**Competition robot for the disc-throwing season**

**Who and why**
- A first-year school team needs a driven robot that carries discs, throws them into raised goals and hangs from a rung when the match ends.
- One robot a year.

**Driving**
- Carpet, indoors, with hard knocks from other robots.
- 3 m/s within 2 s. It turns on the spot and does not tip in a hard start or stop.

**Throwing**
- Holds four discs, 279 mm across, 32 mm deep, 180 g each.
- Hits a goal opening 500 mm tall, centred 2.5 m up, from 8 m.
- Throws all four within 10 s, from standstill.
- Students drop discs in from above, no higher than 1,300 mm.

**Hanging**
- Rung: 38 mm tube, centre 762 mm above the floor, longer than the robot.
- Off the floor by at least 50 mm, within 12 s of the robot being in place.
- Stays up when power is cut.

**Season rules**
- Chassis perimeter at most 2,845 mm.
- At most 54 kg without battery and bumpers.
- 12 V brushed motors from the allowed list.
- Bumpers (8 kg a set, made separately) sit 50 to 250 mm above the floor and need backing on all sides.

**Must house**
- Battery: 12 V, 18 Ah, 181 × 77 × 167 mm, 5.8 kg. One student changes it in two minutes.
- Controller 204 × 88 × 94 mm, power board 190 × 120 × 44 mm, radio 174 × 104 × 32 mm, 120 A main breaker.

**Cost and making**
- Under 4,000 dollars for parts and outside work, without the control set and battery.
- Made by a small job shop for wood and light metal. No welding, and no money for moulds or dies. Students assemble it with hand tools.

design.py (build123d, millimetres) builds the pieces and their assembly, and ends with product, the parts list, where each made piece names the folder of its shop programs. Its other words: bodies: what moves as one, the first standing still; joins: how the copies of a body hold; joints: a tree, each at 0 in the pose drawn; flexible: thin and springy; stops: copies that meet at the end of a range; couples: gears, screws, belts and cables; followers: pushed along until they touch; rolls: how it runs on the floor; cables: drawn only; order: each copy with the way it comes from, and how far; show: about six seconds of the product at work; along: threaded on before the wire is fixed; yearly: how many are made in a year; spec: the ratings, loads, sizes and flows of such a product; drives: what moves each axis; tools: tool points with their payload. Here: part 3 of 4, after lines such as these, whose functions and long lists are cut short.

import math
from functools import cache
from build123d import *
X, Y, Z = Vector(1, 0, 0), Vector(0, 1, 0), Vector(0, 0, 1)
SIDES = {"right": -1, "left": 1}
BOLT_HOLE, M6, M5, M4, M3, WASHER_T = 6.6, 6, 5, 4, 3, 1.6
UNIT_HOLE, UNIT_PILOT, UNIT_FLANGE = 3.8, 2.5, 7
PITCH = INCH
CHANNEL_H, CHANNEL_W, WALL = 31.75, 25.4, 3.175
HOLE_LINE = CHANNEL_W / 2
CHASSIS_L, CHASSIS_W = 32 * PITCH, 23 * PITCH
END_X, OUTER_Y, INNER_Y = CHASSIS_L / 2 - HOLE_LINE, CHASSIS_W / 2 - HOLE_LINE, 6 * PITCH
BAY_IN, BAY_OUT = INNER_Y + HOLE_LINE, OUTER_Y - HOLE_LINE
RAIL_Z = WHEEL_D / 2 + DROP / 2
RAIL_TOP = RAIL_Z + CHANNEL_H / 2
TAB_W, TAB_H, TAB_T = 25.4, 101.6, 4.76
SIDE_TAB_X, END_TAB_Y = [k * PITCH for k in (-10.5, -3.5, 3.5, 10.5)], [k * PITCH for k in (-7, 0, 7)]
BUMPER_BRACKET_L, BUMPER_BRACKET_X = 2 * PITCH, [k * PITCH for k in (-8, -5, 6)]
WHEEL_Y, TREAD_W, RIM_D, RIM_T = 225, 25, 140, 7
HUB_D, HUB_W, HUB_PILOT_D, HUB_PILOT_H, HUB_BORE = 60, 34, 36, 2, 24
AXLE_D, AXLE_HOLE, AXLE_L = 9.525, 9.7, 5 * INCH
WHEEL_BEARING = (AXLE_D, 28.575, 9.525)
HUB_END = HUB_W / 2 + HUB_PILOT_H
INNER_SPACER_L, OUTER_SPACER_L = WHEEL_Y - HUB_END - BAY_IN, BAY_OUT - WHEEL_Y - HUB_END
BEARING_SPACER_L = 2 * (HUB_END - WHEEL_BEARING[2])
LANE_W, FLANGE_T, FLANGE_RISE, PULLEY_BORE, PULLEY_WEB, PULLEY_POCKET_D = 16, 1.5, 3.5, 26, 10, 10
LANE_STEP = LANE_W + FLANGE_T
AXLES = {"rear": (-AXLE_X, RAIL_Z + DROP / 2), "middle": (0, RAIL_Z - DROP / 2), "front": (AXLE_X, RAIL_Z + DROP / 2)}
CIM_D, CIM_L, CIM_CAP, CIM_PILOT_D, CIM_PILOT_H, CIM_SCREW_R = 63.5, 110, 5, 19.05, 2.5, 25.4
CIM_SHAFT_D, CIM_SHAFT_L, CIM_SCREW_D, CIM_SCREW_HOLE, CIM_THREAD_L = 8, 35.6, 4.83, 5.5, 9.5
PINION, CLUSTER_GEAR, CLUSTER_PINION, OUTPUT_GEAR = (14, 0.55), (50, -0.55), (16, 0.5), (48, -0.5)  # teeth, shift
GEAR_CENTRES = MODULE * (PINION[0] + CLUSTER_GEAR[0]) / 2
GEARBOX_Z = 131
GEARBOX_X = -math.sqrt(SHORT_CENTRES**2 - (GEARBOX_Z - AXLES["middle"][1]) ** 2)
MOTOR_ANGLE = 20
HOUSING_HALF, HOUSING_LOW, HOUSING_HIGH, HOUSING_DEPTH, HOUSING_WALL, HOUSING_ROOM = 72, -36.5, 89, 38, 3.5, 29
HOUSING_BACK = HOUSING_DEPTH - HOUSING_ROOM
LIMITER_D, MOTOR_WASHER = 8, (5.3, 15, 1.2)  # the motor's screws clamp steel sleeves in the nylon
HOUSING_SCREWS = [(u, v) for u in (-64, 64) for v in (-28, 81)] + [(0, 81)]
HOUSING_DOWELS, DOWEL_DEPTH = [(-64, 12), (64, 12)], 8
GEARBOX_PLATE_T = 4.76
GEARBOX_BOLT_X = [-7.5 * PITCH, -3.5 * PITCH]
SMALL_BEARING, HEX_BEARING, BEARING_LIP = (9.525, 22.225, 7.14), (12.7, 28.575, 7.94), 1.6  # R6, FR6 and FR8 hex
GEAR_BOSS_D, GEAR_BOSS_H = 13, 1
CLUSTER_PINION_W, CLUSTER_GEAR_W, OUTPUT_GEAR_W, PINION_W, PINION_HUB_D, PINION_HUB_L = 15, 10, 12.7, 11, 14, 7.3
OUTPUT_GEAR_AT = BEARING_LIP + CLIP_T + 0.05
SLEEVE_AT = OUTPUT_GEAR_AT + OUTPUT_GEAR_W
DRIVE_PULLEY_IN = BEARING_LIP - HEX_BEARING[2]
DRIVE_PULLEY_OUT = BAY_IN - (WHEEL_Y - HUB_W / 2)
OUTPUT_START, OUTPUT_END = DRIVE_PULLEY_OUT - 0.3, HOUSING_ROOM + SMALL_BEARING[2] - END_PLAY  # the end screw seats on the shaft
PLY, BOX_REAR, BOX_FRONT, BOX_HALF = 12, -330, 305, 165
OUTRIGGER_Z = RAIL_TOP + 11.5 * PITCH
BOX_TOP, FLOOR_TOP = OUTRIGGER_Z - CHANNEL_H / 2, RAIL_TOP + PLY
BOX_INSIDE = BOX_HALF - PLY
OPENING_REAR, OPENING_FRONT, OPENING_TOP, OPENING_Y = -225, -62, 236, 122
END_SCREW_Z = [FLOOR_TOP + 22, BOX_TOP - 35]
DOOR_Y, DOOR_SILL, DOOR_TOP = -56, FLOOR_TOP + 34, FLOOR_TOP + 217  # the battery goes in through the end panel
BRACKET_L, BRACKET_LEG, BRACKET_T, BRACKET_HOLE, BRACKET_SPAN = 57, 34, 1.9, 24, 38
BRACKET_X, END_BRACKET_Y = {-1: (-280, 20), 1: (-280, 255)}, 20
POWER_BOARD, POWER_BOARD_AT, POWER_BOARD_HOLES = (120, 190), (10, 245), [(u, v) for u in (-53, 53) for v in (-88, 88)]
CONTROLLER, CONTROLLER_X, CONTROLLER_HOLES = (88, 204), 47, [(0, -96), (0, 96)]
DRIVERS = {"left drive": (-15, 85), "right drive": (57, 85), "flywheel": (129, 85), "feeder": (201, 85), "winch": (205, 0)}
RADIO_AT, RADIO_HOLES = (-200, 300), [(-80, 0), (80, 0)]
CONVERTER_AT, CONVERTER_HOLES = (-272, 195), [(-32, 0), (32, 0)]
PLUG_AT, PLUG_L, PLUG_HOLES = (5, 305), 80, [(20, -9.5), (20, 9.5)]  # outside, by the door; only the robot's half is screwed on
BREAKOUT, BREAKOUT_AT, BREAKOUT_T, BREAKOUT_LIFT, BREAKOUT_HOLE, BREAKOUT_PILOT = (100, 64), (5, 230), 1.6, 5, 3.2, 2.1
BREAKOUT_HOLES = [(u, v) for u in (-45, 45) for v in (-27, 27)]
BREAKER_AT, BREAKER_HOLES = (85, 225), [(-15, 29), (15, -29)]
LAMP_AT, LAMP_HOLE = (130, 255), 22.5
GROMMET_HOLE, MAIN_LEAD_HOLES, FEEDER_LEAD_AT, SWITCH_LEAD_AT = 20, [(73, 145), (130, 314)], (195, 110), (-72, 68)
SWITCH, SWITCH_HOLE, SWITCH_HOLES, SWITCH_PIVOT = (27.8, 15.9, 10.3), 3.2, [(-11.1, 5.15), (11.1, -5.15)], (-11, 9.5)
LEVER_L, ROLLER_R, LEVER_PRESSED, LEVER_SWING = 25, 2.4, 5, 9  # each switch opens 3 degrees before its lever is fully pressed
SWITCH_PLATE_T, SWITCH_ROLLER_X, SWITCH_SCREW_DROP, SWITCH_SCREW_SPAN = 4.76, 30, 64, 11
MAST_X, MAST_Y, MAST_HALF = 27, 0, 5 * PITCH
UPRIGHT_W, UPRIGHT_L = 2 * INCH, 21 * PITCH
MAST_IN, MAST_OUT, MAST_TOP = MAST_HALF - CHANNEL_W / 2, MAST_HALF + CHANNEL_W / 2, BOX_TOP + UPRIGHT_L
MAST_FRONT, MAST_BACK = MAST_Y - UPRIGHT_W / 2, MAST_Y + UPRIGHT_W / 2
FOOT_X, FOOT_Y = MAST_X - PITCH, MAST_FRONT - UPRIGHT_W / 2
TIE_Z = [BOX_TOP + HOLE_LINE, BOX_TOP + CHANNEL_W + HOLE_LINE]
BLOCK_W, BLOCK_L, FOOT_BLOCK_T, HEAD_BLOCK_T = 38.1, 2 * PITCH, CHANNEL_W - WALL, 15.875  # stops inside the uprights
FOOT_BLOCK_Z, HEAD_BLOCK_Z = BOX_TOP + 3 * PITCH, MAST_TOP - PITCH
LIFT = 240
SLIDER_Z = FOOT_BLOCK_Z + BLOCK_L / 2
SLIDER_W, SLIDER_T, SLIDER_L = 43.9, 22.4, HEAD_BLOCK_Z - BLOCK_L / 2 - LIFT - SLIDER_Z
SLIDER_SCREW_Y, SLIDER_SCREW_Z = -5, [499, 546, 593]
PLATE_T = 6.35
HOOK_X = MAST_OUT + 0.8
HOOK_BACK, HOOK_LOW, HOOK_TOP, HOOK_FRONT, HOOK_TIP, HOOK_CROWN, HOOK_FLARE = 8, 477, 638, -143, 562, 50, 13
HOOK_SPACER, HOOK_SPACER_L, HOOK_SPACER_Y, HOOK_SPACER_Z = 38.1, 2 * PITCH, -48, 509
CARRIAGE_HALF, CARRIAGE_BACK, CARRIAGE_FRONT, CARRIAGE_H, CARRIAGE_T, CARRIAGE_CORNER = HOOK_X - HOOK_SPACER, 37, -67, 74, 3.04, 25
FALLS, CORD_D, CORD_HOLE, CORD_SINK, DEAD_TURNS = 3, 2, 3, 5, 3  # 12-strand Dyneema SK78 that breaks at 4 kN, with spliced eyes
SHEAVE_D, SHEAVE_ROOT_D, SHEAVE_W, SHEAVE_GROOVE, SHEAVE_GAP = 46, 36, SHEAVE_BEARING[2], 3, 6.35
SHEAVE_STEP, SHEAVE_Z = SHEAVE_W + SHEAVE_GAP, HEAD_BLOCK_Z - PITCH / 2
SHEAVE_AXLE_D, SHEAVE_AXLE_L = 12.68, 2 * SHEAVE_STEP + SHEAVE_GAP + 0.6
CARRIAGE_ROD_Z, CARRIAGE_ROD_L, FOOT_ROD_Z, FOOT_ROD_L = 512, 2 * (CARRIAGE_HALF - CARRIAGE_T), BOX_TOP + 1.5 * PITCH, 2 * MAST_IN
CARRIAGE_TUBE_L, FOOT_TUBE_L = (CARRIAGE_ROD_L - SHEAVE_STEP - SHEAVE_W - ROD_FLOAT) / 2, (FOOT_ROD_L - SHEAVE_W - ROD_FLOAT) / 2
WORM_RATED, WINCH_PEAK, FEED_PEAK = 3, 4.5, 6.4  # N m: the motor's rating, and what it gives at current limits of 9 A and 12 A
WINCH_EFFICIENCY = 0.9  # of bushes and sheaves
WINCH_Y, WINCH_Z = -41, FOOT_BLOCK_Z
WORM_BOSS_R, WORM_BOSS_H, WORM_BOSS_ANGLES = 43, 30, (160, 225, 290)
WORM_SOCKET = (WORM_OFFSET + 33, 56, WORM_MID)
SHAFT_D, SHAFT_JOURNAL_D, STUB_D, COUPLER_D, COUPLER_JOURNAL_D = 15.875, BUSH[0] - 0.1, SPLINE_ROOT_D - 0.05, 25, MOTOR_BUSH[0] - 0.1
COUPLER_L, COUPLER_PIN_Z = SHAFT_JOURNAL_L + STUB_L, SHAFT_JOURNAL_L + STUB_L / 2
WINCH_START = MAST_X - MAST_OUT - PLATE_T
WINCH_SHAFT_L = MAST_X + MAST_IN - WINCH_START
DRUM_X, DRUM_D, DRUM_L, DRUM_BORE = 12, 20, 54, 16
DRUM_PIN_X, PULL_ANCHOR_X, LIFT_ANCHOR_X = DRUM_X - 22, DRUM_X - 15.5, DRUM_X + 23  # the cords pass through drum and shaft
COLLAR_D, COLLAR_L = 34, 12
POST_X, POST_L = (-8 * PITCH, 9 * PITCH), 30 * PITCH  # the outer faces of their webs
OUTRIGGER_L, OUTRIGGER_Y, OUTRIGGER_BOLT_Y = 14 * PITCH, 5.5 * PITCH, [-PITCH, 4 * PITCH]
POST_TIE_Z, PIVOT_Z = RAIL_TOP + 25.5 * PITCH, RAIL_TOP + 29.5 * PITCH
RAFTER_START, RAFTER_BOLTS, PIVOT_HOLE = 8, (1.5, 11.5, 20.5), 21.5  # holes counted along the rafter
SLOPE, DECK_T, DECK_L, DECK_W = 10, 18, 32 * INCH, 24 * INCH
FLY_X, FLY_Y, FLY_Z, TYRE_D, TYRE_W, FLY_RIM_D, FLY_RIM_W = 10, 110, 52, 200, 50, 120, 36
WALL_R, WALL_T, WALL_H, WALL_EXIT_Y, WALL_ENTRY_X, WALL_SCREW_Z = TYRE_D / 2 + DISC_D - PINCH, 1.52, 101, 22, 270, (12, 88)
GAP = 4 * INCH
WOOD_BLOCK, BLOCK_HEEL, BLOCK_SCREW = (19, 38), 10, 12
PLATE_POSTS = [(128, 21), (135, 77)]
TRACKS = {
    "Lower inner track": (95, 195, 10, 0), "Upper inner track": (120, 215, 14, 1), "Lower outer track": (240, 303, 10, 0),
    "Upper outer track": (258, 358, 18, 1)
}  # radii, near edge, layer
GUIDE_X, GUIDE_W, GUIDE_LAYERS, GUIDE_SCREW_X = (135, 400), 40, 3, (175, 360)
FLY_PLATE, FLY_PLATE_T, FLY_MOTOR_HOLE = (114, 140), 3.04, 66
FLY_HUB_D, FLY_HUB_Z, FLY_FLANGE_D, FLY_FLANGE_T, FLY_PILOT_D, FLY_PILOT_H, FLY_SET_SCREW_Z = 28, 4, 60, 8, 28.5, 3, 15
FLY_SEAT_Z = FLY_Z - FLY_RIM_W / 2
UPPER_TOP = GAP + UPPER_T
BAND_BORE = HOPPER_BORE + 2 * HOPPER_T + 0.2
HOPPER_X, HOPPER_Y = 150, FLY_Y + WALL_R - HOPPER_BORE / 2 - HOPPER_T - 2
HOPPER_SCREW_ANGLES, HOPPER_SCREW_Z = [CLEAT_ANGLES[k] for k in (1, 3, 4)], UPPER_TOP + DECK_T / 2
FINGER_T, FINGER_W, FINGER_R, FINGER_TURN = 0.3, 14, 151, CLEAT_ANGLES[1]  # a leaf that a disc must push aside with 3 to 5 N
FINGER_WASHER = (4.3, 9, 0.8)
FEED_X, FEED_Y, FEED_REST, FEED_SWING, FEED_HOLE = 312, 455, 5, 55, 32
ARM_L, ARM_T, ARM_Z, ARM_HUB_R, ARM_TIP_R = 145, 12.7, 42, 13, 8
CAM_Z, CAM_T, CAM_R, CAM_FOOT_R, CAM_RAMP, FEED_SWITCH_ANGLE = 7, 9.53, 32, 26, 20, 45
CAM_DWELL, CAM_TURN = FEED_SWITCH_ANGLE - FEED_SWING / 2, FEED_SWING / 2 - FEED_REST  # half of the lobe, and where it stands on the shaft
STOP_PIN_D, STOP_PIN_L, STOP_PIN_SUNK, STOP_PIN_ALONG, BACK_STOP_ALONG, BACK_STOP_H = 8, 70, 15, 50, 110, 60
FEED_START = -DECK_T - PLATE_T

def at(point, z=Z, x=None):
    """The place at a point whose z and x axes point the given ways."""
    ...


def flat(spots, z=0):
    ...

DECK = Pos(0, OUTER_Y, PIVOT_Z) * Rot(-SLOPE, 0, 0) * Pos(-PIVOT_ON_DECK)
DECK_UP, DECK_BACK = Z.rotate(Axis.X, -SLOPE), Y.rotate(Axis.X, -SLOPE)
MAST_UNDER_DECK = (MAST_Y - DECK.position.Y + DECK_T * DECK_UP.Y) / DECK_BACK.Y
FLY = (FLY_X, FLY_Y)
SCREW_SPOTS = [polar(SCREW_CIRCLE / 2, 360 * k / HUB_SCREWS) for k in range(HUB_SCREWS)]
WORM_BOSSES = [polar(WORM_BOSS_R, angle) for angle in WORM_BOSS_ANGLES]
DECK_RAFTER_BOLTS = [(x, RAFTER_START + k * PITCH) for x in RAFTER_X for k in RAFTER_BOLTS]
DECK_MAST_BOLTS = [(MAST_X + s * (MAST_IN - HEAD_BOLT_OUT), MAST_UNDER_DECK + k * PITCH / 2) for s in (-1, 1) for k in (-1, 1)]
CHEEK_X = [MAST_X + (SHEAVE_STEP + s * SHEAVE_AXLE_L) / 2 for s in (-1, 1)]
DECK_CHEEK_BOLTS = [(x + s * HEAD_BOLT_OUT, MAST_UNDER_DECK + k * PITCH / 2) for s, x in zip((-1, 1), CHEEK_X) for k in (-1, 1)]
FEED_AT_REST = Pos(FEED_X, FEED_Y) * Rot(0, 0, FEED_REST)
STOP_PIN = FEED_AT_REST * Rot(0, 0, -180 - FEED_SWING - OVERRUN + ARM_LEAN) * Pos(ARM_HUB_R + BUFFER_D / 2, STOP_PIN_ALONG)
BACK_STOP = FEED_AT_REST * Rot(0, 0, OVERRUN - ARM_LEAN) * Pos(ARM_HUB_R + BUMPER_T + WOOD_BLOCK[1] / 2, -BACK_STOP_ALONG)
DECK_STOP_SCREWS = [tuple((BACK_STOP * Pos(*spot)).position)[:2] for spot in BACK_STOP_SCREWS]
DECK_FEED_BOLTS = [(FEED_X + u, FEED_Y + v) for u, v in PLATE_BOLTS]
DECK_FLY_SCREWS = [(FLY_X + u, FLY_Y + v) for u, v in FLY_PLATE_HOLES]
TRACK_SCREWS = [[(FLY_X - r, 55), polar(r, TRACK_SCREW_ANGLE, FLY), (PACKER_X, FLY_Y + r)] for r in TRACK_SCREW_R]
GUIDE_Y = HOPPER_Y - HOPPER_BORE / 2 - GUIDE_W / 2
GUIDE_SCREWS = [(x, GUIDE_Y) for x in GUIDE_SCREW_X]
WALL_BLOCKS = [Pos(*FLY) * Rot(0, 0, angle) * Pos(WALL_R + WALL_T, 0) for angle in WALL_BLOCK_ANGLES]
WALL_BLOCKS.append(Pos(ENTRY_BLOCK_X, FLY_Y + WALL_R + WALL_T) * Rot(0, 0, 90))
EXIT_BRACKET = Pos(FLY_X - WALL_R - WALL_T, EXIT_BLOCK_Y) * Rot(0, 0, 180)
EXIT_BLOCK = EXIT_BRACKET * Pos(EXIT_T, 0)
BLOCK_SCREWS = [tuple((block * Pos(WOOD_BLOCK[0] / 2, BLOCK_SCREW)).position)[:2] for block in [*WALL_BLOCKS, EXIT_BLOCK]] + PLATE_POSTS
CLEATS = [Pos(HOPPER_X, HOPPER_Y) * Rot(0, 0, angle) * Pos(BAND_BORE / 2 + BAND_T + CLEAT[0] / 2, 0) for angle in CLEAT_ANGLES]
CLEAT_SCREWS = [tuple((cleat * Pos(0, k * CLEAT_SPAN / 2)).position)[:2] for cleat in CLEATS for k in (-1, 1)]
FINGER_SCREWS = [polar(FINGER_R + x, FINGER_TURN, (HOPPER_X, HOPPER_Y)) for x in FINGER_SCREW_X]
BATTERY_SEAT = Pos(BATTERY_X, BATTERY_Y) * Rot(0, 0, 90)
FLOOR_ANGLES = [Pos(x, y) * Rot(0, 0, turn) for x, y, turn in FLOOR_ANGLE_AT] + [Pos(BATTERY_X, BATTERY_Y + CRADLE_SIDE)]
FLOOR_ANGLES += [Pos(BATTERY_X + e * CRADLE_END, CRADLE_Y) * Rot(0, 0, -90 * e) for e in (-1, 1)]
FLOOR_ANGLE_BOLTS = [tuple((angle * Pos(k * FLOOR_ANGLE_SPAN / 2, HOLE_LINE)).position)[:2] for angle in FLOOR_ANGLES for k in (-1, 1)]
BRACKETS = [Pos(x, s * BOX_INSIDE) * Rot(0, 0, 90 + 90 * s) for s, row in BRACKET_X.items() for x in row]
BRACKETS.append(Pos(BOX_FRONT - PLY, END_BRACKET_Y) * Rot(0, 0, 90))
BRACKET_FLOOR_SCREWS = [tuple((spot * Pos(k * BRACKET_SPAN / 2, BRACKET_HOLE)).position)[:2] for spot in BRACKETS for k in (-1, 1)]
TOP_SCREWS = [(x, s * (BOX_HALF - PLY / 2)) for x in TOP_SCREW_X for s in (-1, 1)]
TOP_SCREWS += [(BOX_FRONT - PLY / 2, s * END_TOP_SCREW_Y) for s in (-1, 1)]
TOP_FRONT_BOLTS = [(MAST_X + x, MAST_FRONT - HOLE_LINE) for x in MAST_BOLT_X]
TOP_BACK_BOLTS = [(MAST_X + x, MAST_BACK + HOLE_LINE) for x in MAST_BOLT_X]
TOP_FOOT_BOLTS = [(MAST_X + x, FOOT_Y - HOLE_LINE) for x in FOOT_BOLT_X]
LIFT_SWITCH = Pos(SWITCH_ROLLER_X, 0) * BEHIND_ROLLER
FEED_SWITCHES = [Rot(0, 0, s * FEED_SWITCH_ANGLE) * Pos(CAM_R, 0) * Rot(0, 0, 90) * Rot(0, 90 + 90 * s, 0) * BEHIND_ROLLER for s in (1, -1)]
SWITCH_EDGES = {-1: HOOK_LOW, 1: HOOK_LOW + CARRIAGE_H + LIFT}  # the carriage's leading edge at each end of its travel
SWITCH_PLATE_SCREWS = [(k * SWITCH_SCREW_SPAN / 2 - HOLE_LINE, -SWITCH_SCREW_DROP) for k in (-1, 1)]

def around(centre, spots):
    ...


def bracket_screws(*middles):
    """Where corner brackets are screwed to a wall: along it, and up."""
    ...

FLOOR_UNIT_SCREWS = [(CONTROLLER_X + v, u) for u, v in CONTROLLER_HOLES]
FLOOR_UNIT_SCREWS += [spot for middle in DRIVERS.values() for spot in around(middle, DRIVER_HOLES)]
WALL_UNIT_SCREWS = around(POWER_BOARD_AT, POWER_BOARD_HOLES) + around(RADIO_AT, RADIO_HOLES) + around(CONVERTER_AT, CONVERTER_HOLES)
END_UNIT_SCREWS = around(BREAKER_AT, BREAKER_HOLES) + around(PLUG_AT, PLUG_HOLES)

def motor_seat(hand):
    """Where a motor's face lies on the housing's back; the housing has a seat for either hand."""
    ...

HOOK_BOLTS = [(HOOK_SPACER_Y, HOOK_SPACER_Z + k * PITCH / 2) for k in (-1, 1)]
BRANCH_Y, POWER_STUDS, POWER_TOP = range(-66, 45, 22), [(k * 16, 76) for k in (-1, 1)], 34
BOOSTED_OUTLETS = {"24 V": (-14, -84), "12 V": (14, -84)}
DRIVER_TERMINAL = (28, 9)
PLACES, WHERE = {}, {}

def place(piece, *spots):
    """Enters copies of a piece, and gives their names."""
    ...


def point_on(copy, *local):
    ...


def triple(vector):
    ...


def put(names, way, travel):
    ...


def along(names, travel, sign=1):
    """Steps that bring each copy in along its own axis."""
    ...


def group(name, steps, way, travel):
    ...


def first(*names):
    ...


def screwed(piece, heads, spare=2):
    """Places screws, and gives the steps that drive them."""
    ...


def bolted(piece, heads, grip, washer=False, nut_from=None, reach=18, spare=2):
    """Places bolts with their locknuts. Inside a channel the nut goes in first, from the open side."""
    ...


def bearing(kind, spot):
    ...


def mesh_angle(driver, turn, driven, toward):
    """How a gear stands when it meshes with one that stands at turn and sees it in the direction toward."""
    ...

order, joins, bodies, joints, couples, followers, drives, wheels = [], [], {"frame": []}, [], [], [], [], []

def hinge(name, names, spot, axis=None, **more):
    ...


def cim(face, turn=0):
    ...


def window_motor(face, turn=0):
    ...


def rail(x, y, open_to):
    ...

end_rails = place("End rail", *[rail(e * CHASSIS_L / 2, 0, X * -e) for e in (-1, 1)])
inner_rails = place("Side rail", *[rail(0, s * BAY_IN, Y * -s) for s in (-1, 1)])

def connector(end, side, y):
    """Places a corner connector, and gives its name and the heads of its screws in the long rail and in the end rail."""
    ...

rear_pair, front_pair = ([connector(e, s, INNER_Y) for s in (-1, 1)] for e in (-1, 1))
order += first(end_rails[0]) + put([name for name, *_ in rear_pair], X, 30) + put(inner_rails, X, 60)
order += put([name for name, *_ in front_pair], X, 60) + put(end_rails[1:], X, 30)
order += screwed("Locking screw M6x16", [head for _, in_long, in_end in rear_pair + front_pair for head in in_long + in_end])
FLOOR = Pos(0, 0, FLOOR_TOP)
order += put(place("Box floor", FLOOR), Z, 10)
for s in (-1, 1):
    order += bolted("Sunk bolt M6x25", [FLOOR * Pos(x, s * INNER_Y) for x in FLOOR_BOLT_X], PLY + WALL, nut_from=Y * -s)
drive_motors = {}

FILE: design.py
for side, s in SIDES.items():
    inward, hand = Y * -s, -s
    box = at((GEARBOX_X, s * BAY_IN, GEARBOX_Z), inward, Z.cross(inward))
    cluster = box * Pos(0, GEAR_CENTRES)
    output = box * Rot(0, 0, mesh_angle(CLUSTER_PINION, 0, OUTPUT_GEAR, -90))
    pinion_turn = mesh_angle(CLUSTER_GEAR, 0, PINION, 90 - hand * (90 - MOTOR_ANGLE))
    face = box * motor_seat(hand)
    motor = drive_motors[side] = cim(face, 90 + hand * MOTOR_ANGLE - pinion_turn)
    rotor = WHERE[motor[2]]
    pinion_end = CIM_PILOT_H + 0.4 + PINION_HUB_L + PINION_W
    housing = place("Gearbox housing", box)
    plate = place("Gearbox plate", at((GEARBOX_X, s * (BAY_IN + GEARBOX_PLATE_T * (s > 0)), GEARBOX_Z), -Y, X))
    key, pinion = place("Key", rotor), place("Motor pinion", rotor * Pos(0, 0, pinion_end) * Rot(180, 0, 0))
    pinion_clip = place("Push clip", rotor * Pos(0, 0, pinion_end))
    back_bearings = [bearing("Small bearing", spot * Pos(0, 0, HOUSING_ROOM)) for spot in (output, cluster)]
    front_bearings = [
        bearing("Hex bearing", output * Pos(0, 0, DRIVE_PULLEY_IN)),
        bearing("Flanged bearing", cluster * Pos(0, 0, BEARING_LIP - SMALL_BEARING[2]))
    ]
    between_gears = cluster * Pos(0, 0, BEARING_LIP + GEAR_BOSS_H + CLUSTER_PINION_W)
    cluster_shaft = place("Cluster shaft", cluster * Pos(0, 0, BEARING_LIP))
    cluster_gear, cluster_pinion = place("Cluster gear", between_gears), place("Cluster pinion", between_gears * Rot(180, 0, 0))
    output_shaft, output_gear = place("Output shaft", output), place("Output gear", output * Pos(0, 0, OUTPUT_GEAR_AT))
    output_clip, output_sleeve = place("E clip", output * Pos(0, 0, BEARING_LIP)), place("Output sleeve", output * Pos(0, 0, SLEEVE_AT))
    drive_pulley = place("Gearbox pulley", output * Pos(0, 0, DRIVE_PULLEY_OUT))
    shaft_end = output * Pos(0, 0, OUTPUT_START) * Rot(180, 0, 0)
    end_washer, end_screw = place("Large washer", shaft_end), place("Locking screw M6x16", shaft_end * Pos(0, 0, WASHER_T))
    dowels = place("Spring pin 4x12", *[box * Pos(u, v, -GEARBOX_PLATE_T) for u, v in HOUSING_DOWELS])

    steps = first(*housing) + group(f"{side} motor", first(*motor) + put(key, rotor.x_axis.direction, 5), inward, 40)
    for piece, z in (("Compression sleeve", 0), ("Motor washer", HOUSING_BACK), ("Gearbox motor screw", HOUSING_BACK + MOTOR_WASHER[2])):
        steps += along(place(piece, *[face * Pos(k * CIM_SCREW_R, 0, z) for k in (-1, 1)]), 50)
    for part in (*back_bearings, pinion, pinion_clip, cluster_shaft, cluster_gear, cluster_pinion):
        steps += put(part, -inward, 45)
    on_shaft = first(*output_shaft)
    on_shaft += put(output_clip, -output.x_axis.direction, 20)
    on_shaft += put(output_gear, inward, 40)
    on_shaft += put(output_sleeve, inward, 25)
    steps += group(f"{side} output", on_shaft, -inward, 45)
    steps += put(dowels, -inward, 15)
    on_plate = first(*plate) + put(front_bearings[0], inward, 10) + put(front_bearings[1], inward, 10)
    steps += group(f"{side} gearbox plate", on_plate, -inward, 50)
    steps += screwed("Pan screw 4.8x25", [box * Pos(u, v, -GEARBOX_PLATE_T) * Rot(180, 0, 0) for u, v in HOUSING_SCREWS])
    steps += put(drive_pulley, -inward, 40) + put(end_washer, -inward, 5) + along(end_screw, 18)
    order += group(f"{side} gearbox", steps, Z, 150)
    order += bolted(
        "Bolt M6x20", [at((x, s * (BAY_IN + GEARBOX_PLATE_T), RAIL_Z), -inward, X) for x in GEARBOX_BOLT_X], GEARBOX_PLATE_T + WALL,
        reach=40
    )
    joins += [[rings[1], *housing, "press"] for rings in back_bearings] + [[rings[1], *plate, "press"] for rings in front_bearings]
    joins += [[dowel, *housing, "press"] for dowel in dowels] + [[*pinion_clip, motor[2], "clamp"]]
    hinge(f"{side} rotor", [motor[2], *key, *pinion, *pinion_clip], rotor, Y)
    hinge(f"{side} cluster", [*cluster_shaft, *cluster_gear, *cluster_pinion, back_bearings[1][0], front_bearings[1][0]], cluster, Y)
    hinge(
        f"{side} output",
        [
            *output_shaft, *output_gear, *output_clip, *output_sleeve, *drive_pulley, *end_washer, *end_screw, back_bearings[0][0],
            front_bearings[0][0]
        ],
        output, Y
    )

    # The axle bolts stand out from the inner rail; spacers and wheels are slid onto them, and the outer rail closes the bay
    pulleys, outer_spacers = {}, []
    for axle, (x, z) in AXLES.items():
        wheel = at((x, s * WHEEL_Y, z), -inward, X)
        outer_face, inner_face = wheel * Pos(0, 0, HUB_W / 2), wheel * Rot(180, 0, 0) * Pos(0, 0, HUB_W / 2)
        fitted = {
            "rear": [("Offset pulley", inner_face)], "middle": [("Double pulley", inner_face), ("Wheel pulley", outer_face)],
            "front": [("Wheel pulley", outer_face)]
        }[axle]
        core, tread = place("Wheel core", wheel), place("Wheel tread", wheel)
        rings = [bearing("Wheel bearing", wheel * Pos(0, 0, w)) for w in (-HUB_END, HUB_END - WHEEL_BEARING[2])]
        pulleys[axle] = [name for piece, spot in fitted for name in place(piece, spot)]
        screws = place("Pan screw 4.8x25", *[spot * Pos(u, v, PULLEY_WEB) for _, spot in fitted for u, v in SCREW_SPOTS])
        steps = first(*core, *tread) + put(rings[0], inward, 15)
        steps += put(place("Bearing spacer", wheel * Pos(0, 0, -BEARING_SPACER_L / 2)), -inward, 35) + put(rings[1], -inward, 15)
        steps += along(pulleys[axle], 10) + along(screws, 55)
        order += along(place("Axle bolt", at((x, s * (BAY_IN - WALL), z), inward, X)), AXLE_L + 25)
        order += put(place("Inner spacer", wheel * Pos(0, 0, -HUB_END - INNER_SPACER_L)), -inward, AXLE_L)
        order += group(f"{side} {axle} wheel", steps, -inward, AXLE_L)
        outer_spacers += place("Outer spacer", wheel * Pos(0, 0, HUB_END))
        joins += [[ring[1], *core, "press"] for ring in rings]
        hinge(f"{side} {axle} wheel", [*core, *tread, *pulleys[axle], *screws, rings[0][1], rings[1][1]], wheel, Y)
        wheels.append([f"{side} {axle} wheel", *tread])

    lane = HUB_W / 2 + FLANGE_T + LANE_W / 2
    middle = f"{side} middle wheel"
    for piece, follower, (x, z), y, pair in (
        ("Long belt", f"{side} rear wheel", AXLES["rear"], WHEEL_Y - lane - LANE_STEP, [*pulleys["rear"], pulleys["middle"][0]]),
        ("Long belt", f"{side} front wheel", AXLES["front"], WHEEL_Y + lane, [*pulleys["front"], pulleys["middle"][1]]),
        ("Short belt", f"{side} output", (GEARBOX_X, GEARBOX_Z), WHEEL_Y - lane, [*drive_pulley, pulleys["middle"][0]]),
    ):
        belt = place(piece, at((0, s * y, AXLES["middle"][1]), Y, (x, 0, z - AXLES["middle"][1])))
        order.append({"put": belt, "in_place": "wound"})  # closed loops, laid over the pulleys as the wheels slide on
        couples.append({"follows": follower, "drive": middle, "between": pair, "belt": belt[0]})
    corners = [connector(e, s, OUTER_Y) for e in (-1, 1)]
    steps = first(*place("Side rail", rail(0, s * BAY_OUT, -inward)))
    for e, (name, in_long, _) in zip((-1, 1), corners):
        steps += put([name], X * e, 60) + screwed("Locking screw M6x16", in_long)
    order += put(outer_spacers, -inward, 50) + group(f"{side} outer rail", steps, -inward, 80)
    order += screwed("Locking screw M6x16", [head for *_, in_end in corners for head in in_end])
    order += along(place("Axle nut", *[at((x, s * (BAY_OUT + WALL), z), -inward, X) for x, z in AXLES.values()]), 25)
    couples.append({
        "follows": f"{side} cluster", "drive": f"{side} output", "ratio": -OUTPUT_GEAR[0] / CLUSTER_PINION[0],
        "between": [*cluster_pinion, *output_gear]
    })
    couples.append({
        "follows": f"{side} rotor", "drive": f"{side} cluster", "ratio": -CLUSTER_GEAR[0] / PINION[0], "between": [*pinion, *cluster_gear]
    })
    # The peak is what the speed controller lets through at 48 A driving and at 34 A braking; harder braking tips the robot forward
    drives.append({"joint": middle, "by": [motor[0], motor[2]], "rated": 4.2, "peak": 8.7, "speed": 2400})

# Bumper tabs and brackets
tab_rows = [(Y * s, [(x, s * CHASSIS_W / 2) for x in SIDE_TAB_X]) for s in (-1, 1)]
tab_rows += [(X * e, [(e * CHASSIS_L / 2, y) for y in END_TAB_Y]) for e in (-1, 1)]
for out, spots in tab_rows:
    tabs = [at(spot, Z, Z.cross(out)) for spot in flat(spots, RAIL_TOP)]
    order += put(place("Bumper tab", *tabs), Z, 10)
    order += bolted("Bolt M6x20", [tab * Pos(0, HOLE_LINE, TAB_T) for tab in tabs], TAB_T + WALL, nut_from=out if out.Y else -out)
brackets = [at((x, -BAY_OUT, RAIL_TOP), Z, -X) for x in BUMPER_BRACKET_X]
order += put(place("Bumper bracket", *brackets), Z, 10)
order += bolted("Bolt M6x16", [spot * Pos(k * PITCH / 2, HOLE_LINE, WALL) for spot in brackets for k in (-1, 1)], 2 * WALL, nut_from=-Y)

# Box, and the units inside it
END = at((BOX_FRONT, 0, 0), X, Y)


def on_wall(side, x, z, lift=0):
    return at((x, side * (BOX_INSIDE - lift), z), Y * -side, X * side)


def inside_end(y, z, lift=0):
    return at((BOX_FRONT - PLY - lift, y, z), -X, Y)


order += put(place("Corner bracket", *[FLOOR * spot for spot in BRACKETS]), Z, 10)
order += screwed("Pan screw 4.2x13", [FLOOR * Pos(u, v, BRACKET_T) for u, v in BRACKET_FLOOR_SCREWS], 110)
order += put(place("Floor angle", *[FLOOR * spot for spot in FLOOR_ANGLES]), Z, 120)
order += bolted("Bolt M6x25", [FLOOR * Pos(u, v, WALL) for u, v in FLOOR_ANGLE_BOLTS], PLY + WALL, washer=True, spare=90)
power_board = place("Power distribution board", on_wall(-1, *POWER_BOARD_AT))
radio, converter = place("Radio", on_wall(-1, *RADIO_AT)), place("Radio converter", on_wall(-1, *CONVERTER_AT))
steps = first(*place("Right box side", on_wall(-1, 0, 0))) + put(power_board + radio + converter, Y, 10)
steps += screwed("Pan screw 3.5x16", [on_wall(-1, x, z, UNIT_FLANGE) for x, z in WALL_UNIT_SCREWS])
order += group("right box side", steps, Z, 130) + put(place("Left box side", on_wall(1, 0, 0)), Z, 130)
for s, middles in BRACKET_X.items():
    order += screwed("Pan screw 4.2x13", [on_wall(s, x, z, BRACKET_T) for x, z in bracket_screws(*middles)], 30)
box_end, breaker, lamp = place("Box end", END), place("Main breaker", END * Pos(*BREAKER_AT)), place("Status lamp", END * Pos(*LAMP_AT))
plug, breakout = place("Battery plug", END * Pos(*PLUG_AT)), place("Breakout board", inside_end(*BREAKOUT_AT, BREAKOUT_LIFT))
steps = first(*box_end) + put(breaker + plug + lamp, X, 35) + along(place("Lamp nut", inside_end(*LAMP_AT)), 25)
steps += screwed("Pan screw 3.5x16", [END * Pos(u, v, UNIT_FLANGE) for u, v in END_UNIT_SCREWS])
spots = around(BREAKOUT_AT, BREAKOUT_HOLES)
steps += put(place("Board spacer", *[inside_end(y, z) for y, z in spots]), -X, 10) + put(breakout, -X, 10)
steps += screwed("Pan screw 2.9x16", [inside_end(y, z, BREAKOUT_LIFT + BREAKOUT_T) for y, z in spots])
grommets = place("Grommet", *[END * Pos(*spot) for spot in MAIN_LEAD_HOLES])
order += group("box end", steps + put(grommets, X, 15), X, 35)
joins += [[grommet, *box_end, "press"] for grommet in grommets]
order += screwed("Wood screw 4x35", [at((BOX_FRONT - PLY / 2, s * BOX_HALF, z), Y * s) for s in (-1, 1) for z in END_SCREW_Z])
order += screwed("Pan screw 4.2x13", [inside_end(y, z, BRACKET_T) for y, z in bracket_screws(END_BRACKET_Y)], 30)
controller = place("Robot controller", FLOOR * Pos(CONTROLLER_X, 0) * Rot(0, 0, -90))
driver = {name: place("Speed controller", FLOOR * Pos(*spot))[0] for name, spot in DRIVERS.items()}
order += put([*controller, *driver.values()], Z, 260)
order += screwed("Pan screw 3.5x16", [FLOOR * Pos(u, v, UNIT_FLANGE) for u, v in FLOOR_UNIT_SCREWS])

# Box top: the mast's foot and ties and the outriggers are bolted to it on the bench
ENDS = (-1, 1)
FOOT_TOP = BOX_TOP + CHANNEL_W
box_top = place("Box top", Pos(0, 0, BOX_TOP))
top_grommets = place("Grommet", *[Pos(*spot, BOX_TOP) for spot in (FEEDER_LEAD_AT, SWITCH_LEAD_AT)])
steps = first(*box_top) + put(top_grommets, Z, 15)
steps += put(place("Foot spacer", *[Pos(u, v, BOX_TOP) for u, v in TOP_FRONT_BOLTS + TOP_FOOT_BOLTS]), Z, 10)
steps += put(place("Mast foot", at((FOOT_X, FOOT_Y, FOOT_TOP), -Z, X)), Z, 30)
steps += put(place("Mast tie", at((MAST_X, MAST_FRONT, FOOT_TOP), Z, -X), Pos(MAST_X, MAST_BACK, BOX_TOP)), Z, 10)
steps += bolted("Bolt M6x50", [Pos(u, v, FOOT_TOP + WALL) for u, v in TOP_FRONT_BOLTS], WALL + CHANNEL_W + PLY, washer=True)
steps += bolted("Bolt M6x50", [Pos(u, v, FOOT_TOP) for u, v in TOP_FOOT_BOLTS], CHANNEL_W + PLY, washer=True)
steps += bolted("Bolt M6x25", [Pos(u, v, BOX_TOP + WALL) for u, v in TOP_BACK_BOLTS], WALL + PLY, washer=True)
for e, x in zip(ENDS, POST_X):
    steps += put(place("Outrigger", at((x, OUTRIGGER_Y, OUTRIGGER_Z), X * e, Y)), Z, 10)
    under_top = [at((x + e * HOLE_LINE, y, BOX_TOP - PLY), -Z, X) for y in OUTRIGGER_BOLT_Y]
    steps += along(place("Large washer", *under_top), 30)
    steps += bolted("Bolt M6x25", [spot * Pos(0, 0, WASHER_T) for spot in under_top], WASHER_T + PLY + WALL, nut_from=X * e)

order += group("box top", steps, Z, 30) + screwed("Wood screw 4x35", [Pos(u, v, BOX_TOP) for u, v in TOP_SCREWS])
joins += [[grommet, *box_top, "press"] for grommet in top_grommets]


# Mast
def on_mast(end, out, z, y=MAST_Y):
    """A place on the rear (-1) or front (1) upright, looking outward along x."""
    return at((MAST_X + end * out, y, z), X * end, Z)


CORD_R, SHEAVE_R = (DRUM_D + CORD_D) / 2, (SHEAVE_ROOT_D + CORD_D) / 2


def sheave(name, x, z, on="frame"):
    """Steps that press a sheave onto its bearing, and slide both onto their rod."""
    spot = at((x - SHEAVE_W / 2, MAST_Y, z), X, Y)
    wheel, rings = place("Sheave", spot), bearing("Sheave bearing", spot)
    joins.append([rings[1], *wheel, "press"])
    hinge(name, [*wheel, rings[1]], spot, on=on)
    return group(name, first(*wheel) + put(rings, X, 10), X, MAST_OUT)


def threaded_on(piece, x, z):
    """A rod, or a tube or spacer that slides onto it, with its rear end at x."""
    return put(place(piece, at((x, MAST_Y, z), X, Y)), X, 2 * MAST_IN)


uprights = place("Upright", *[on_mast(e, MAST_IN, BOX_TOP + UPRIGHT_L / 2) for e in ENDS])
steps = first(*place("Foot rod", at((MAST_X - MAST_IN, MAST_Y, FOOT_ROD_Z), X, Y)))
steps += threaded_on("Foot tube", MAST_X - SHEAVE_W / 2 - FOOT_TUBE_L, FOOT_ROD_Z) + sheave("foot sheave", MAST_X, FOOT_ROD_Z)
steps += threaded_on("Foot tube", MAST_X + SHEAVE_W / 2, FOOT_ROD_Z) + along(uprights, 10)
steps += screwed("Locking screw M6x16", [on_mast(e, MAST_IN + WALL, FOOT_ROD_Z) for e in ENDS])
order += group("uprights", steps, Z, 65)
order += bolted(
    "Bolt M6x16",
    [
        at((MAST_X + e * MAST_HALF, y, z), way, Z) for e in ENDS
        for y, z, way in ((MAST_BACK + WALL, TIE_Z[0], Y), (MAST_FRONT - WALL, TIE_Z[1], -Y))
    ],
    2 * WALL
)
foot_blocks = place("Foot block", *[on_mast(e, MAST_IN + WALL, FOOT_BLOCK_Z) for e in ENDS])
order += along(foot_blocks, 25)
FOOT_BOLT_Z = [FOOT_BLOCK_Z + k * PITCH / 2 for k in (-1, 1)]


def worm_drive(face, shaft_piece, turn):
    """A window motor on its plate and bush, with the coupler and the shaft that it turns."""
    shaft = face * Rot(0, 0, turn)
    parts = {
        "plate": place("Motor plate", face), "bush": place("Motor bush", face), "shaft": place(shaft_piece, shaft),
        "motor": window_motor(face, turn)
    }
    coupler, pin = place("Coupler", shaft), place("Spring pin 4x24", shaft * at((-12, 0, COUPLER_PIN_Z), X))
    parts["coupled"] = first(*parts["shaft"]) + along(coupler, 15, -1) + along(pin, 26)
    parts["turning"] = [*parts["shaft"], *coupler, *pin, parts["motor"][2]]
    parts["screws"] = screwed("Locking screw M6x35", [face * at((u, v, -WORM_BOSS_H), -Z) for u, v in WORM_BOSSES])
    joins.extend([[*parts["bush"], *parts["plate"], "press"], [*pin, *parts["shaft"], "press"]])
    return parts


def limit_switch(name, spot, out, cam, pressed):
    """Places a switch whose lever follows a cam, and gives its case and the steps that screw it on."""
    pivot = spot * Pos(*SWITCH_PIVOT) * Rot(0, 0, LEVER_PRESSED + LEVER_SWING * (not pressed))
    case, lever = place("Limit switch", spot), place("Limit switch lever", pivot)
    hinge(name, lever, pivot, range=[0, LEVER_SWING] if pressed else [-LEVER_SWING, 0])
    followers.append({"joint": name, "between": [*lever, cam], "toward": 1})
    heads = [at(point_on(*case, u, v, 0) + out * (SWITCH[2] / 2), out) for u, v in SWITCH_HOLES]
    return case[0], put(case + lever, out, 15) + screwed("Cap screw M3x16", heads)


WINCH = at((WINCH_START, WINCH_Y, WINCH_Z), X, Y)
winch = worm_drive(WINCH, "Winch shaft", 180)
winch_shaft = WHERE[winch["shaft"][0]]
far_end = WINCH * Pos(0, 0, WINCH_SHAFT_L)
bearing_plate, far_bush = place("Bearing plate", far_end * Pos(0, 0, -PLATE_T)), place("Bush", far_end * Rot(180, 0, 0))
drum_start = DRUM_X - WINCH_START - DRUM_L / 2
drum = place("Drum", winch_shaft * Pos(0, 0, drum_start))
drum_pin = place("Spring pin 4x20", winch_shaft * at((-10, 0, DRUM_PIN_X - WINCH_START), X))
collars = place("Drum collar", *[winch_shaft * Pos(0, 0, z) for z in (drum_start - COLLAR_L, drum_start + DRUM_L)])
collar_screws = place("Set screw M5x8", *[WHERE[collar] * at((SHAFT_D / 2 + 8, 0, COLLAR_L / 2), X) for collar in collars])
order += group("bearing plate", first(*bearing_plate) + along(far_bush, 10), -X, 10)
order += bolted("Bolt M6x45", [on_mast(1, MAST_OUT, z) for z in FOOT_BOLT_Z], CHANNEL_W + PLATE_T)
steps = winch["coupled"] + put(collars[:1], X, 175) + put(drum, X, 165) + along(drum_pin, 26)
steps += put(collars[1:], X, 110) + along(collar_screws, 12)
order += group("winch shaft", steps, -X, 12)
order += group("winch plate", first(*winch["plate"]) + along(winch["bush"], 10), -X, 12)
order += screwed("Locking screw M6x35", [at((MAST_X - MAST_IN, MAST_Y, z), X, Z) for z in FOOT_BOLT_Z])
order += put(winch["motor"], -X, 30) + winch["screws"]
joins += [[*far_bush, *bearing_plate, "press"], [*drum_pin, *winch["shaft"], "press"]]
hinge("winch", [*winch["turning"], *drum, *drum_pin, *collars, *collar_screws], WINCH)

# Carriage and hooks
before, carried = set(WHERE), ("pull sheave", "lift sheave")
PULL_SHEAVE_X, LIFT_SHEAVE_X = (MAST_X + e * SHEAVE_STEP / 2 for e in ENDS)
carriage = place("Carriage", at((MAST_X, CARRIAGE_BACK, HOOK_LOW), -Y, X))
steps = first(*place("Carriage rod", at((MAST_X - CARRIAGE_ROD_L / 2, MAST_Y, CARRIAGE_ROD_Z), X, Y)))
steps += threaded_on("Carriage tube", PULL_SHEAVE_X - SHEAVE_W / 2 - CARRIAGE_TUBE_L, CARRIAGE_ROD_Z)
steps += sheave(carried[0], PULL_SHEAVE_X, CARRIAGE_ROD_Z, "hook carriage")
steps += threaded_on("Sheave spacer", MAST_X - SHEAVE_GAP / 2, CARRIAGE_ROD_Z)
steps += sheave(carried[1], LIFT_SHEAVE_X, CARRIAGE_ROD_Z, "hook carriage")
steps += threaded_on("Carriage tube", LIFT_SHEAVE_X + SHEAVE_W / 2, CARRIAGE_ROD_Z) + put(carriage, Z, 80)
steps += screwed("Locking screw M6x16", [on_mast(e, CARRIAGE_HALF, CARRIAGE_ROD_Z) for e in ENDS])
order += group("carriage", steps, -Y, 110)
sliders = place("Slider", on_mast(-1, HOOK_X, SLIDER_Z), on_mast(1, HOOK_X - SLIDER_T, SLIDER_Z) * Rot(180, 0, 0))
hooks = place("Hook", *[at((MAST_X + e * HOOK_X - PLATE_T * (e < 0), 0, 0), X, Y) for e in ENDS])
order += put(place("Hook spacer", *[on_mast(e, CARRIAGE_HALF, HOOK_SPACER_Z, HOOK_SPACER_Y) for e in ENDS]), -Y, 45)
for e, runner, hook in zip(ENDS, sliders, hooks):
    steps = first(runner)
    steps += put([hook], X * e, 10)
    steps += screwed("Locking screw M6x25", [on_mast(e, HOOK_X + PLATE_T, z, SLIDER_SCREW_Y) for z in SLIDER_SCREW_Z])
    order += [{"group": hook, "steps": steps}, {"put": ["@" + hook], "path": [[0, 0, 70], [40 * e, 0, 0]]}]
    order += bolted("Bolt M6x60", [on_mast(e, HOOK_X + PLATE_T, z, y) for y, z in HOOK_BOLTS], PLATE_T + HOOK_SPACER + CARRIAGE_T)
bodies["hook carriage"] = [name for name in WHERE if name not in before and not any(name in bodies[body] for body in carried)]
joints.insert(0, {
    "name": "hook lift", "type": "slide", "on": "frame", "moves": "hook carriage", "at": [MAST_X, MAST_Y, SLIDER_Z], "axis": [0, 0, 1],
    "range": [0, LIFT]
})
couples.append({"follows": "winch", "drive": "hook lift", "ratio": math.degrees(FALLS / CORD_R), "cable": True})
WINCH_PULL, WINCH_PEAK_PULL = (round(1000 * torque / CORD_R * FALLS * WINCH_EFFICIENCY) for torque in (WORM_RATED, WINCH_PEAK))
# The brake is the motor's self-locking worm
drives.append({
    "joint": "hook lift", "by": [winch["motor"][0], winch["motor"][2]], "rated": WINCH_PULL, "peak": WINCH_PEAK_PULL, "speed": 30,
    "brake": True
})
lift_switches = {}
for (end, edge), name in zip(SWITCH_EDGES.items(), ("hooks down switch", "hooks up switch")):
    seat = at((MAST_X - MAST_IN, MAST_BACK + SWITCH_PLATE_T / 2, edge), Y * end, X)
    spot = Pos(0, (SWITCH_PLATE_T + SWITCH[2]) / 2) * seat * LIFT_SWITCH
    lift_switches[end], steps = limit_switch(name, spot, Y, *carriage, pressed=end < 0)
    order += put(place("Switch plate", seat), Y, 10)
    order += screwed("Cap screw M4x10", [at((seat * Pos(u, v, end * SWITCH_PLATE_T / 2)).position, Y) for u, v in SWITCH_PLATE_SCREWS])
    order += steps


# Mast head: one pair of brackets carries the deck, and a second pair, back to back, carries two sheaves
def under_deck(x, foot):
    """A head bracket with its heel at x, and its foot toward the rear (-1) or the front (1)."""
    return place("Rear head bracket" if foot > 0 else "Front head bracket", DECK * at((x, MAST_UNDER_DECK, -DECK_T), -Z, Y * foot))[0]


head_blocks = place("Head block", *[on_mast(e, MAST_IN + WALL, HEAD_BLOCK_Z) for e in ENDS])
order += along(head_blocks, 25) + put([under_deck(MAST_X + e * MAST_IN, -e) for e in ENDS], Z, 70)
head_bolts = [on_mast(e, MAST_IN + WALL + HEAD_BLOCK_T, HEAD_BLOCK_Z + k * PITCH / 2) for e in ENDS for k in (-1, 1)]
order += bolted("Bolt M6x35", head_bolts, HEAD_BLOCK_T + 2 * WALL)
cheeks, axle = [under_deck(x, e) for e, x in zip(ENDS, CHEEK_X)], at((CHEEK_X[0], MAST_Y, SHEAVE_Z), X, Y)
HEAD_SHEAVE_X = (MAST_X, MAST_X + SHEAVE_STEP)
sheave_steps = first(cheeks[0]) + put(place("Sheave axle", axle), X, 10)
for x, name in zip(HEAD_SHEAVE_X, ("first head sheave", "second head sheave")):
    sheave_steps += threaded_on("Sheave spacer", x - SHEAVE_W / 2 - SHEAVE_GAP, SHEAVE_Z) + sheave(name, x, SHEAVE_Z)
sheave_steps += threaded_on("Sheave spacer", HEAD_SHEAVE_X[1] + SHEAVE_W / 2, SHEAVE_Z) + put(cheeks[1:], X, 10)
sheave_steps += bolted("Bolt M6x50", [axle * Pos(0, 0, SHEAVE_AXLE_L + WALL)], SHEAVE_AXLE_L + 2 * WALL)
stops = [
    {"joint": "hook lift", "at": 0, "between": [sliders[0], foot_blocks[0]]},
    {"joint": "hook lift", "at": LIFT, "between": [sliders[0], head_blocks[0]]}
]

# Posts and rafters
for e, x in zip(ENDS, POST_X):
    out = X * e
    foot = at((x, OUTER_Y, RAIL_TOP), Z, Y * -e)
    order += put(place("Post foot", foot), Z, 10)
    order += bolted("Bolt M6x16", [at((x + e * HOLE_LINE, OUTER_Y, RAIL_TOP + WALL), Z, X)], 2 * WALL, nut_from=Y)
    order += put(place("Post", at((x, OUTER_Y, RAIL_TOP + POST_L / 2), -out, Z)), Y, 60)
    order += put(place("Rafter", DECK * at((x, RAFTER_START + CHASSIS_W / 2, -DECK_T - CHANNEL_H / 2), out, Y)), out, 10)
    order += bolted("Bolt M6x16", [at((x + e * WALL, OUTER_Y, z), out, Z) for z in (RAIL_TOP + HOLE_LINE, OUTRIGGER_Z, PIVOT_Z)], 2 * WALL)
TIE_Y = OUTER_Y - CHANNEL_H / 2
order += put(place("Post tie", at((sum(POST_X) / 2, TIE_Y, POST_TIE_Z), -Y, X)), -Y, 10)
for e, x in zip(ENDS, POST_X):
    order += bolted("Bolt M6x16", [at((x - e * HOLE_LINE, TIE_Y - WALL, POST_TIE_Z), -Y, Z)], 2 * WALL, nut_from=X * -e)


# Launcher: deck, wall and feeder
def on_deck(spots, z=0, way=Z):
    return [DECK * at((u, v, z), way, Y) for u, v in spots]


deck, wall = place("Deck", DECK), place("Wall", DECK)
wall_blocks = place("Wall block", *[DECK * spot for spot in [*WALL_BLOCKS, EXIT_BLOCK]])
steps = first(*wall) + put(place("Exit bracket", DECK * EXIT_BRACKET), -X, 70) + put(wall_blocks, DECK_UP, 110)
steps += screwed("Pan screw 4.2x16", [DECK * spot * at((-WALL_T, 0, z), -X) for spot in WALL_BLOCKS for z in WALL_SCREW_Z])
steps += screwed("Pan screw 4.2x25", [DECK * EXIT_BRACKET * at((-WALL_T, 0, z), -X) for z in WALL_SCREW_Z])
steps = first(*deck) + group("wall", steps, DECK_UP, 10)
steps += put(place("Plate post", *[DECK * Pos(*spot) for spot in PLATE_POSTS]), DECK_UP, 10)
back_stop = place("Back stop", DECK * BACK_STOP)
steps += put(back_stop, DECK_UP, 10) + screwed("Wood screw 4x50", on_deck(BLOCK_SCREWS + DECK_STOP_SCREWS, -DECK_T, -Z))
steps += group("sheave", sheave_steps, -DECK_UP, 10) + bolted("Sunk bolt M6x30", on_deck(DECK_CHEEK_BOLTS), DECK_T + WALL)
FEED = DECK * Pos(FEED_X, FEED_Y, FEED_START)
feeder = worm_drive(FEED, "Feed shaft", FEED_REST)
ARM, CAM = DECK * FEED_AT_REST * Pos(0, 0, ARM_Z) * Rot(0, 0, -90), DECK * FEED_AT_REST * Pos(0, 0, CAM_Z) * Rot(0, 0, CAM_TURN)
arm, cam = place("Feed arm", ARM), place("Feed cam", CAM)
arm_pin, cam_pin = place("Spring pin 4x24", ARM * at((0, -12, ARM_T / 2), Y), CAM * at((0, -12, CAM_T / 2), Y))
FEED_TOP = DECK * Pos(FEED_X, FEED_Y)
top_plate, top_bush = place("Feed plate", FEED_TOP), place("Bush", FEED_TOP * Pos(0, 0, PLATE_T) * Rot(180, 0, 0))
unit = first(*feeder["plate"]) + along(feeder["bush"], 10) + group("feed shaft", feeder["coupled"], DECK_UP, 12)
unit += put(feeder["motor"], -DECK_UP, 30) + feeder["screws"]
steps += group("feeder", unit, -DECK_UP, 80) + group("feeder bearing", first(*top_plate) + along(top_bush, 10), DECK_UP, 60)
steps += screwed("Locking screw M6x35", on_deck(DECK_FEED_BOLTS, PLATE_T)) + put(cam, DECK_UP, 50) + along([cam_pin], 26)
feed_switches = []
for name, spot, pressed in zip(("arm back switch", "arm out switch"), FEED_SWITCHES, (True, False)):
    case, fixing = limit_switch(name, FEED_TOP * Pos(0, 0, PLATE_T + SWITCH[2] / 2) * spot, DECK_UP, *cam, pressed)
    feed_switches.append(case)
    steps += fixing
bumper = place("Bumper", DECK * BACK_STOP * at((-WOOD_BLOCK[1] / 2, 0, ARM_Z + ARM_T / 2), X))
steps += along(bumper, 10, -1) + put(arm, DECK_UP, 15) + along([arm_pin], 26)
order += group("deck", steps, DECK_UP, 80)
for e, spots in zip(ENDS, (DECK_RAFTER_BOLTS[:3], DECK_RAFTER_BOLTS[3:])):
    order += bolted("Sunk bolt M6x30", on_deck(spots), DECK_T + WALL, nut_from=X * e)
order += bolted("Sunk bolt M6x30", on_deck(DECK_MAST_BOLTS), DECK_T + WALL)
joins += [[pin, *feeder["shaft"], "press"] for pin in (arm_pin, cam_pin)]
joins += [[*top_bush, *top_plate, "press"], [*bumper, *back_stop, "glue"]]
hinge("feed arm", [*feeder["turning"], *arm, arm_pin, *cam, cam_pin], FEED, -DECK_UP, range=[0, FEED_SWING])
drives.append({"joint": "feed arm", "by": [feeder["motor"][0], feeder["motor"][2]], "rated": WORM_RATED, "peak": FEED_PEAK, "speed": 480})

# Launcher: tracks and flywheel
order += put(place("Track packer", *[DECK * Pos(*screws[-1], DECK_T) for screws in TRACK_SCREWS]), DECK_UP, 110)
for piece, (*_, layer) in TRACKS.items():
    order += put(place(piece, DECK * Pos(0, 0, (layer + 1) * DECK_T)), DECK_UP, 110)
stop_pin = place("Stop pin", DECK * STOP_PIN * Pos(0, 0, -STOP_PIN_SUNK))
buffer = place("Stop buffer", DECK * STOP_PIN * Pos(0, 0, 2 * DECK_T))
order += put(stop_pin, DECK_UP, 75) + put(buffer, DECK_UP, 25)
order += screwed("Wood screw 4x50", on_deck(TRACK_SCREWS[0] + TRACK_SCREWS[1], 2 * DECK_T))
joins += [[*stop_pin, "Upper outer track-1", "glue"], [*stop_pin, *deck, "glue"], [*buffer, *stop_pin, "press"]]
for layer in range(GUIDE_LAYERS):
    order += put(place("Feed guide", DECK * Pos(0, GUIDE_Y, (layer + 1) * DECK_T)), DECK_UP, 40)
order += screwed("Wood screw 4x70", on_deck(GUIDE_SCREWS, GUIDE_LAYERS * DECK_T))
FLYWHEEL = DECK * Pos(*FLY)
fly_motor, fly_key, fly_hub = cim(FLYWHEEL), place("Key", FLYWHEEL), place("Flywheel hub", FLYWHEEL)
fly_set_screw = place("Set screw M5x8", FLYWHEEL * at((0, -CIM_SHAFT_D / 2 - 8, FLY_SET_SCREW_Z), -Y))
flywheel = place("Flywheel tyre", FLYWHEEL * Pos(0, 0, FLY_Z)) + place("Flywheel rim", FLYWHEEL * Pos(0, 0, FLY_Z))
fly_screws = place("Cap screw M5x45", *[FLYWHEEL * Pos(u, v, FLY_SEAT_Z + FLY_RIM_W) for u, v in SCREW_SPOTS])
steps = first(*fly_motor) + put(place("Flywheel plate", FLYWHEEL), DECK_UP, 40)
steps += along(place("Flywheel motor screw", *[FLYWHEEL * Pos(k * CIM_SCREW_R, 0, FLY_PLATE_T) for k in (-1, 1)]), 12)
steps += put(fly_key, X, 5) + put(fly_hub, DECK_UP, 35) + along(fly_set_screw, 12)
order += group("flywheel motor", steps, DECK_UP, 120) + screwed("Pan screw 4.2x16", on_deck(DECK_FLY_SCREWS, FLY_PLATE_T))
order += put(flywheel, DECK_UP, 80) + along(fly_screws, 48)
hinge("flywheel", [fly_motor[2], *fly_key, *fly_hub, *fly_set_screw, *flywheel, *fly_screws], FLYWHEEL)
drives.append({"joint": "flywheel", "by": [fly_motor[0], fly_motor[2]], "rated": 0.4, "peak": 1.05, "speed": 28000})  # peak: at 60 A

# Launcher: upper plate and hopper; last of all the battery
HOPPER = DECK * Pos(HOPPER_X, HOPPER_Y)
steps = first(*place("Upper plate", DECK * Pos(0, 0, UPPER_TOP)))
steps += put(place("Cleat", *[DECK * Pos(0, 0, UPPER_TOP) * spot for spot in CLEATS]), DECK_UP, 10)
steps += screwed("Wood screw 4x20", on_deck(CLEAT_SCREWS, GAP, -Z))
steps += put(place("Disc finger", HOPPER * Rot(0, 0, FINGER_TURN) * Pos(FINGER_R, 0, GAP)), -DECK_UP, 10)
steps += along(place("Finger washer", *on_deck(FINGER_SCREWS, GAP - FINGER_T, -Z)), 5)
steps += screwed("Pan screw 4.2x9.5", on_deck(FINGER_SCREWS, GAP - FINGER_T - FINGER_WASHER[2], -Z))
order += group("upper plate", steps, DECK_UP, 20) + screwed("Wood screw 4x35", on_deck(BLOCK_SCREWS, UPPER_TOP))
hopper, hoops = place("Hopper", HOPPER), place("Hopper band", HOPPER) + place("Hopper lip", HOPPER)
order += group("hopper", first(*hopper) + put(hoops, DECK_UP, 100), DECK_UP, 60)
joins += [[ring, *hopper, "glue"] for ring in hoops]
order += screwed(
    "Pan screw 3.5x25", [HOPPER * Rot(0, 0, turn) * at((BAND_BORE / 2, 0, HOPPER_SCREW_Z), -X) for turn in HOPPER_SCREW_ANGLES], 100
)
battery, strap = place("Battery", FLOOR * BATTERY_SEAT), place("Battery strap", FLOOR * BATTERY_SEAT)
order += [{"put": battery, "path": [[0, 0, DOOR_SILL - FLOOR_TOP + 2], [235, 0, 0], [0, 0, 300]]}, {"put": strap, "in_place": "tied"}]
joins += [[*strap, *battery, "tie"]]  # the strap is pulled tight through its cam buckle

# ---------------------------------------------------------------- Cords and leads
#
# Rails
#   12 V main: 18 Ah battery - plug - 120 A breaker, whose red button stops every drive - distribution board; 6 AWG
#   12 V branches: 40 A to each CIM's speed controller (12 AWG), 20 A to each window motor's (16 AWG),
#     and 20 A to the breakout board (18 AWG), which has its own 1 A fuse
#   24 V, 1.5 A: from the distribution board's boosted outlet to the robot controller; it holds up while the battery sags to 4.5 V
#   12 V, 2 A: from the board's other boosted outlet to the radio converter
#   5 V, 2 A: from the radio converter to the radio; 5 V, 0.1 A: made on the breakout board for its buffer
# Loads, each motor on its own speed controller, which limits the current both driving and braking
#   right drive, left drive: a CIM each, 27 A at rated load, limit 48 A, which the 40 A thermal breaker carries for a start or a push;
#     limit 34 A while the current opposes the turning, since the gearing's friction then brakes too
#   flywheel: a CIM, 27 A at rated load, limit 60 A for the two seconds of its run-up
#   winch, feeder: a window motor each, 6 A at rated load, limits 9 A and 12 A; the worm is the brake
#   status lamp: 0.1 A through the breakout board's transistor
# Signals
#   radio - network lead - robot controller - ribbon - breakout board - one three-core PWM lead to each speed controller
#   four limit switches - a two-core lead each - the forward and reverse limit inputs of the winch's and the feeder's speed controllers,
#     which brake the motor and refuse that direction as soon as a switch opens or its lead breaks
MAIN_D, POWER_D, LIGHT_D, SIGNAL_D = 8, 4, 3, 2
POLES = {"red": 1, "black": -1}
POST_BACK = OUTER_Y + CHANNEL_H / 2


def cable(d, colour, corners, start="frame", end="frame", material="plastic"):
    """Runs from corner to corner, and rounds each as widely as its straights allow."""
    spots = [Vector(corner) for corner in corners]
    legs = [b - a for a, b in zip(spots, spots[1:])]
    room = [leg.length * (0.5 if 0 < k < len(legs) - 1 else 0.9) for k, leg in enumerate(legs)]
    through = [(spots[0], legs[0])]
    for k, corner in enumerate(spots[1:-1]):
        reach = min(room[k], room[k + 1], 60)
        through += [(corner - legs[k].normalized() * reach, legs[k]), (corner + legs[k + 1].normalized() * reach, legs[k + 1])]
    through.append((spots[-1], legs[-1]))
    through = through[:1] + [now for before, now in zip(through, through[1:]) if (now[0] - before[0]).length > 0.5]
    on = [start] + ["frame"] * (len(through) - 2) + [end]
    return {
        "d": d, "finish": f"{colour} {material}",
        "through": [[body, triple(spot), triple(way.normalized())] for body, (spot, way) in zip(on, through)]
    }


def leaving(copy, local, way, length):
    """A terminal of a copy, and the first corner of the lead that leaves it."""
    return [point_on(copy, *local), point_on(copy, *(Vector(local) + way * length))]


def branch(column, row, pole, length=55):
    return leaving(*power_board, (48 * column, BRANCH_Y[row] + 5 * pole, POWER_TOP), Z, length)


def outlet(name, pole, length):
    u, v = BOOSTED_OUTLETS[name]
    return leaving(*power_board, (u + 3 * pole, v, POWER_TOP), Z, length)


def rising(name, u, v, height):
    """A screw or socket of a speed controller, and the corner over it."""
    return leaving(driver[name], (u, v, 22), Z, height - FLOOR_TOP - 22)


def terminal(name, end, pole, height):
    """The supply comes in at the front end (1), the motor hangs on the rear (-1)."""
    return rising(name, DRIVER_TERMINAL[0] * end, DRIVER_TERMINAL[1] * pole, height)


def on_board(spot, way, length, lift):
    return leaving(*breakout, (*spot, BREAKOUT_T + lift), way, length)


def worm_lead(motor, pole, length):
    return leaving(motor[0], Vector(WORM_SOCKET) + Z * (4 * pole), Y, length)


def switch_lead(case, length):
    return leaving(case, (-SWITCH[0] / 2, 0, 0), -X, length)


def out_of_box(name, pole, x, height):
    """From a speed controller back over the right gearbox, and out through the opening."""
    return terminal(name, -1, pole, height) + [(x + 30, -35, height), (x, -90, OPENING_TOP - 8), (x, -195, OPENING_TOP - 8)]


plus_stud, minus_stud = (leaving(*power_board, (u, v, POWER_TOP), Z, 90) for u, v in POWER_STUDS)
plug_in, plug_out = ({pole: point_on(*plug, end * PLUG_L / 2, -9 * pole, 8) for pole in (1, -1)} for end in (-1, 1))
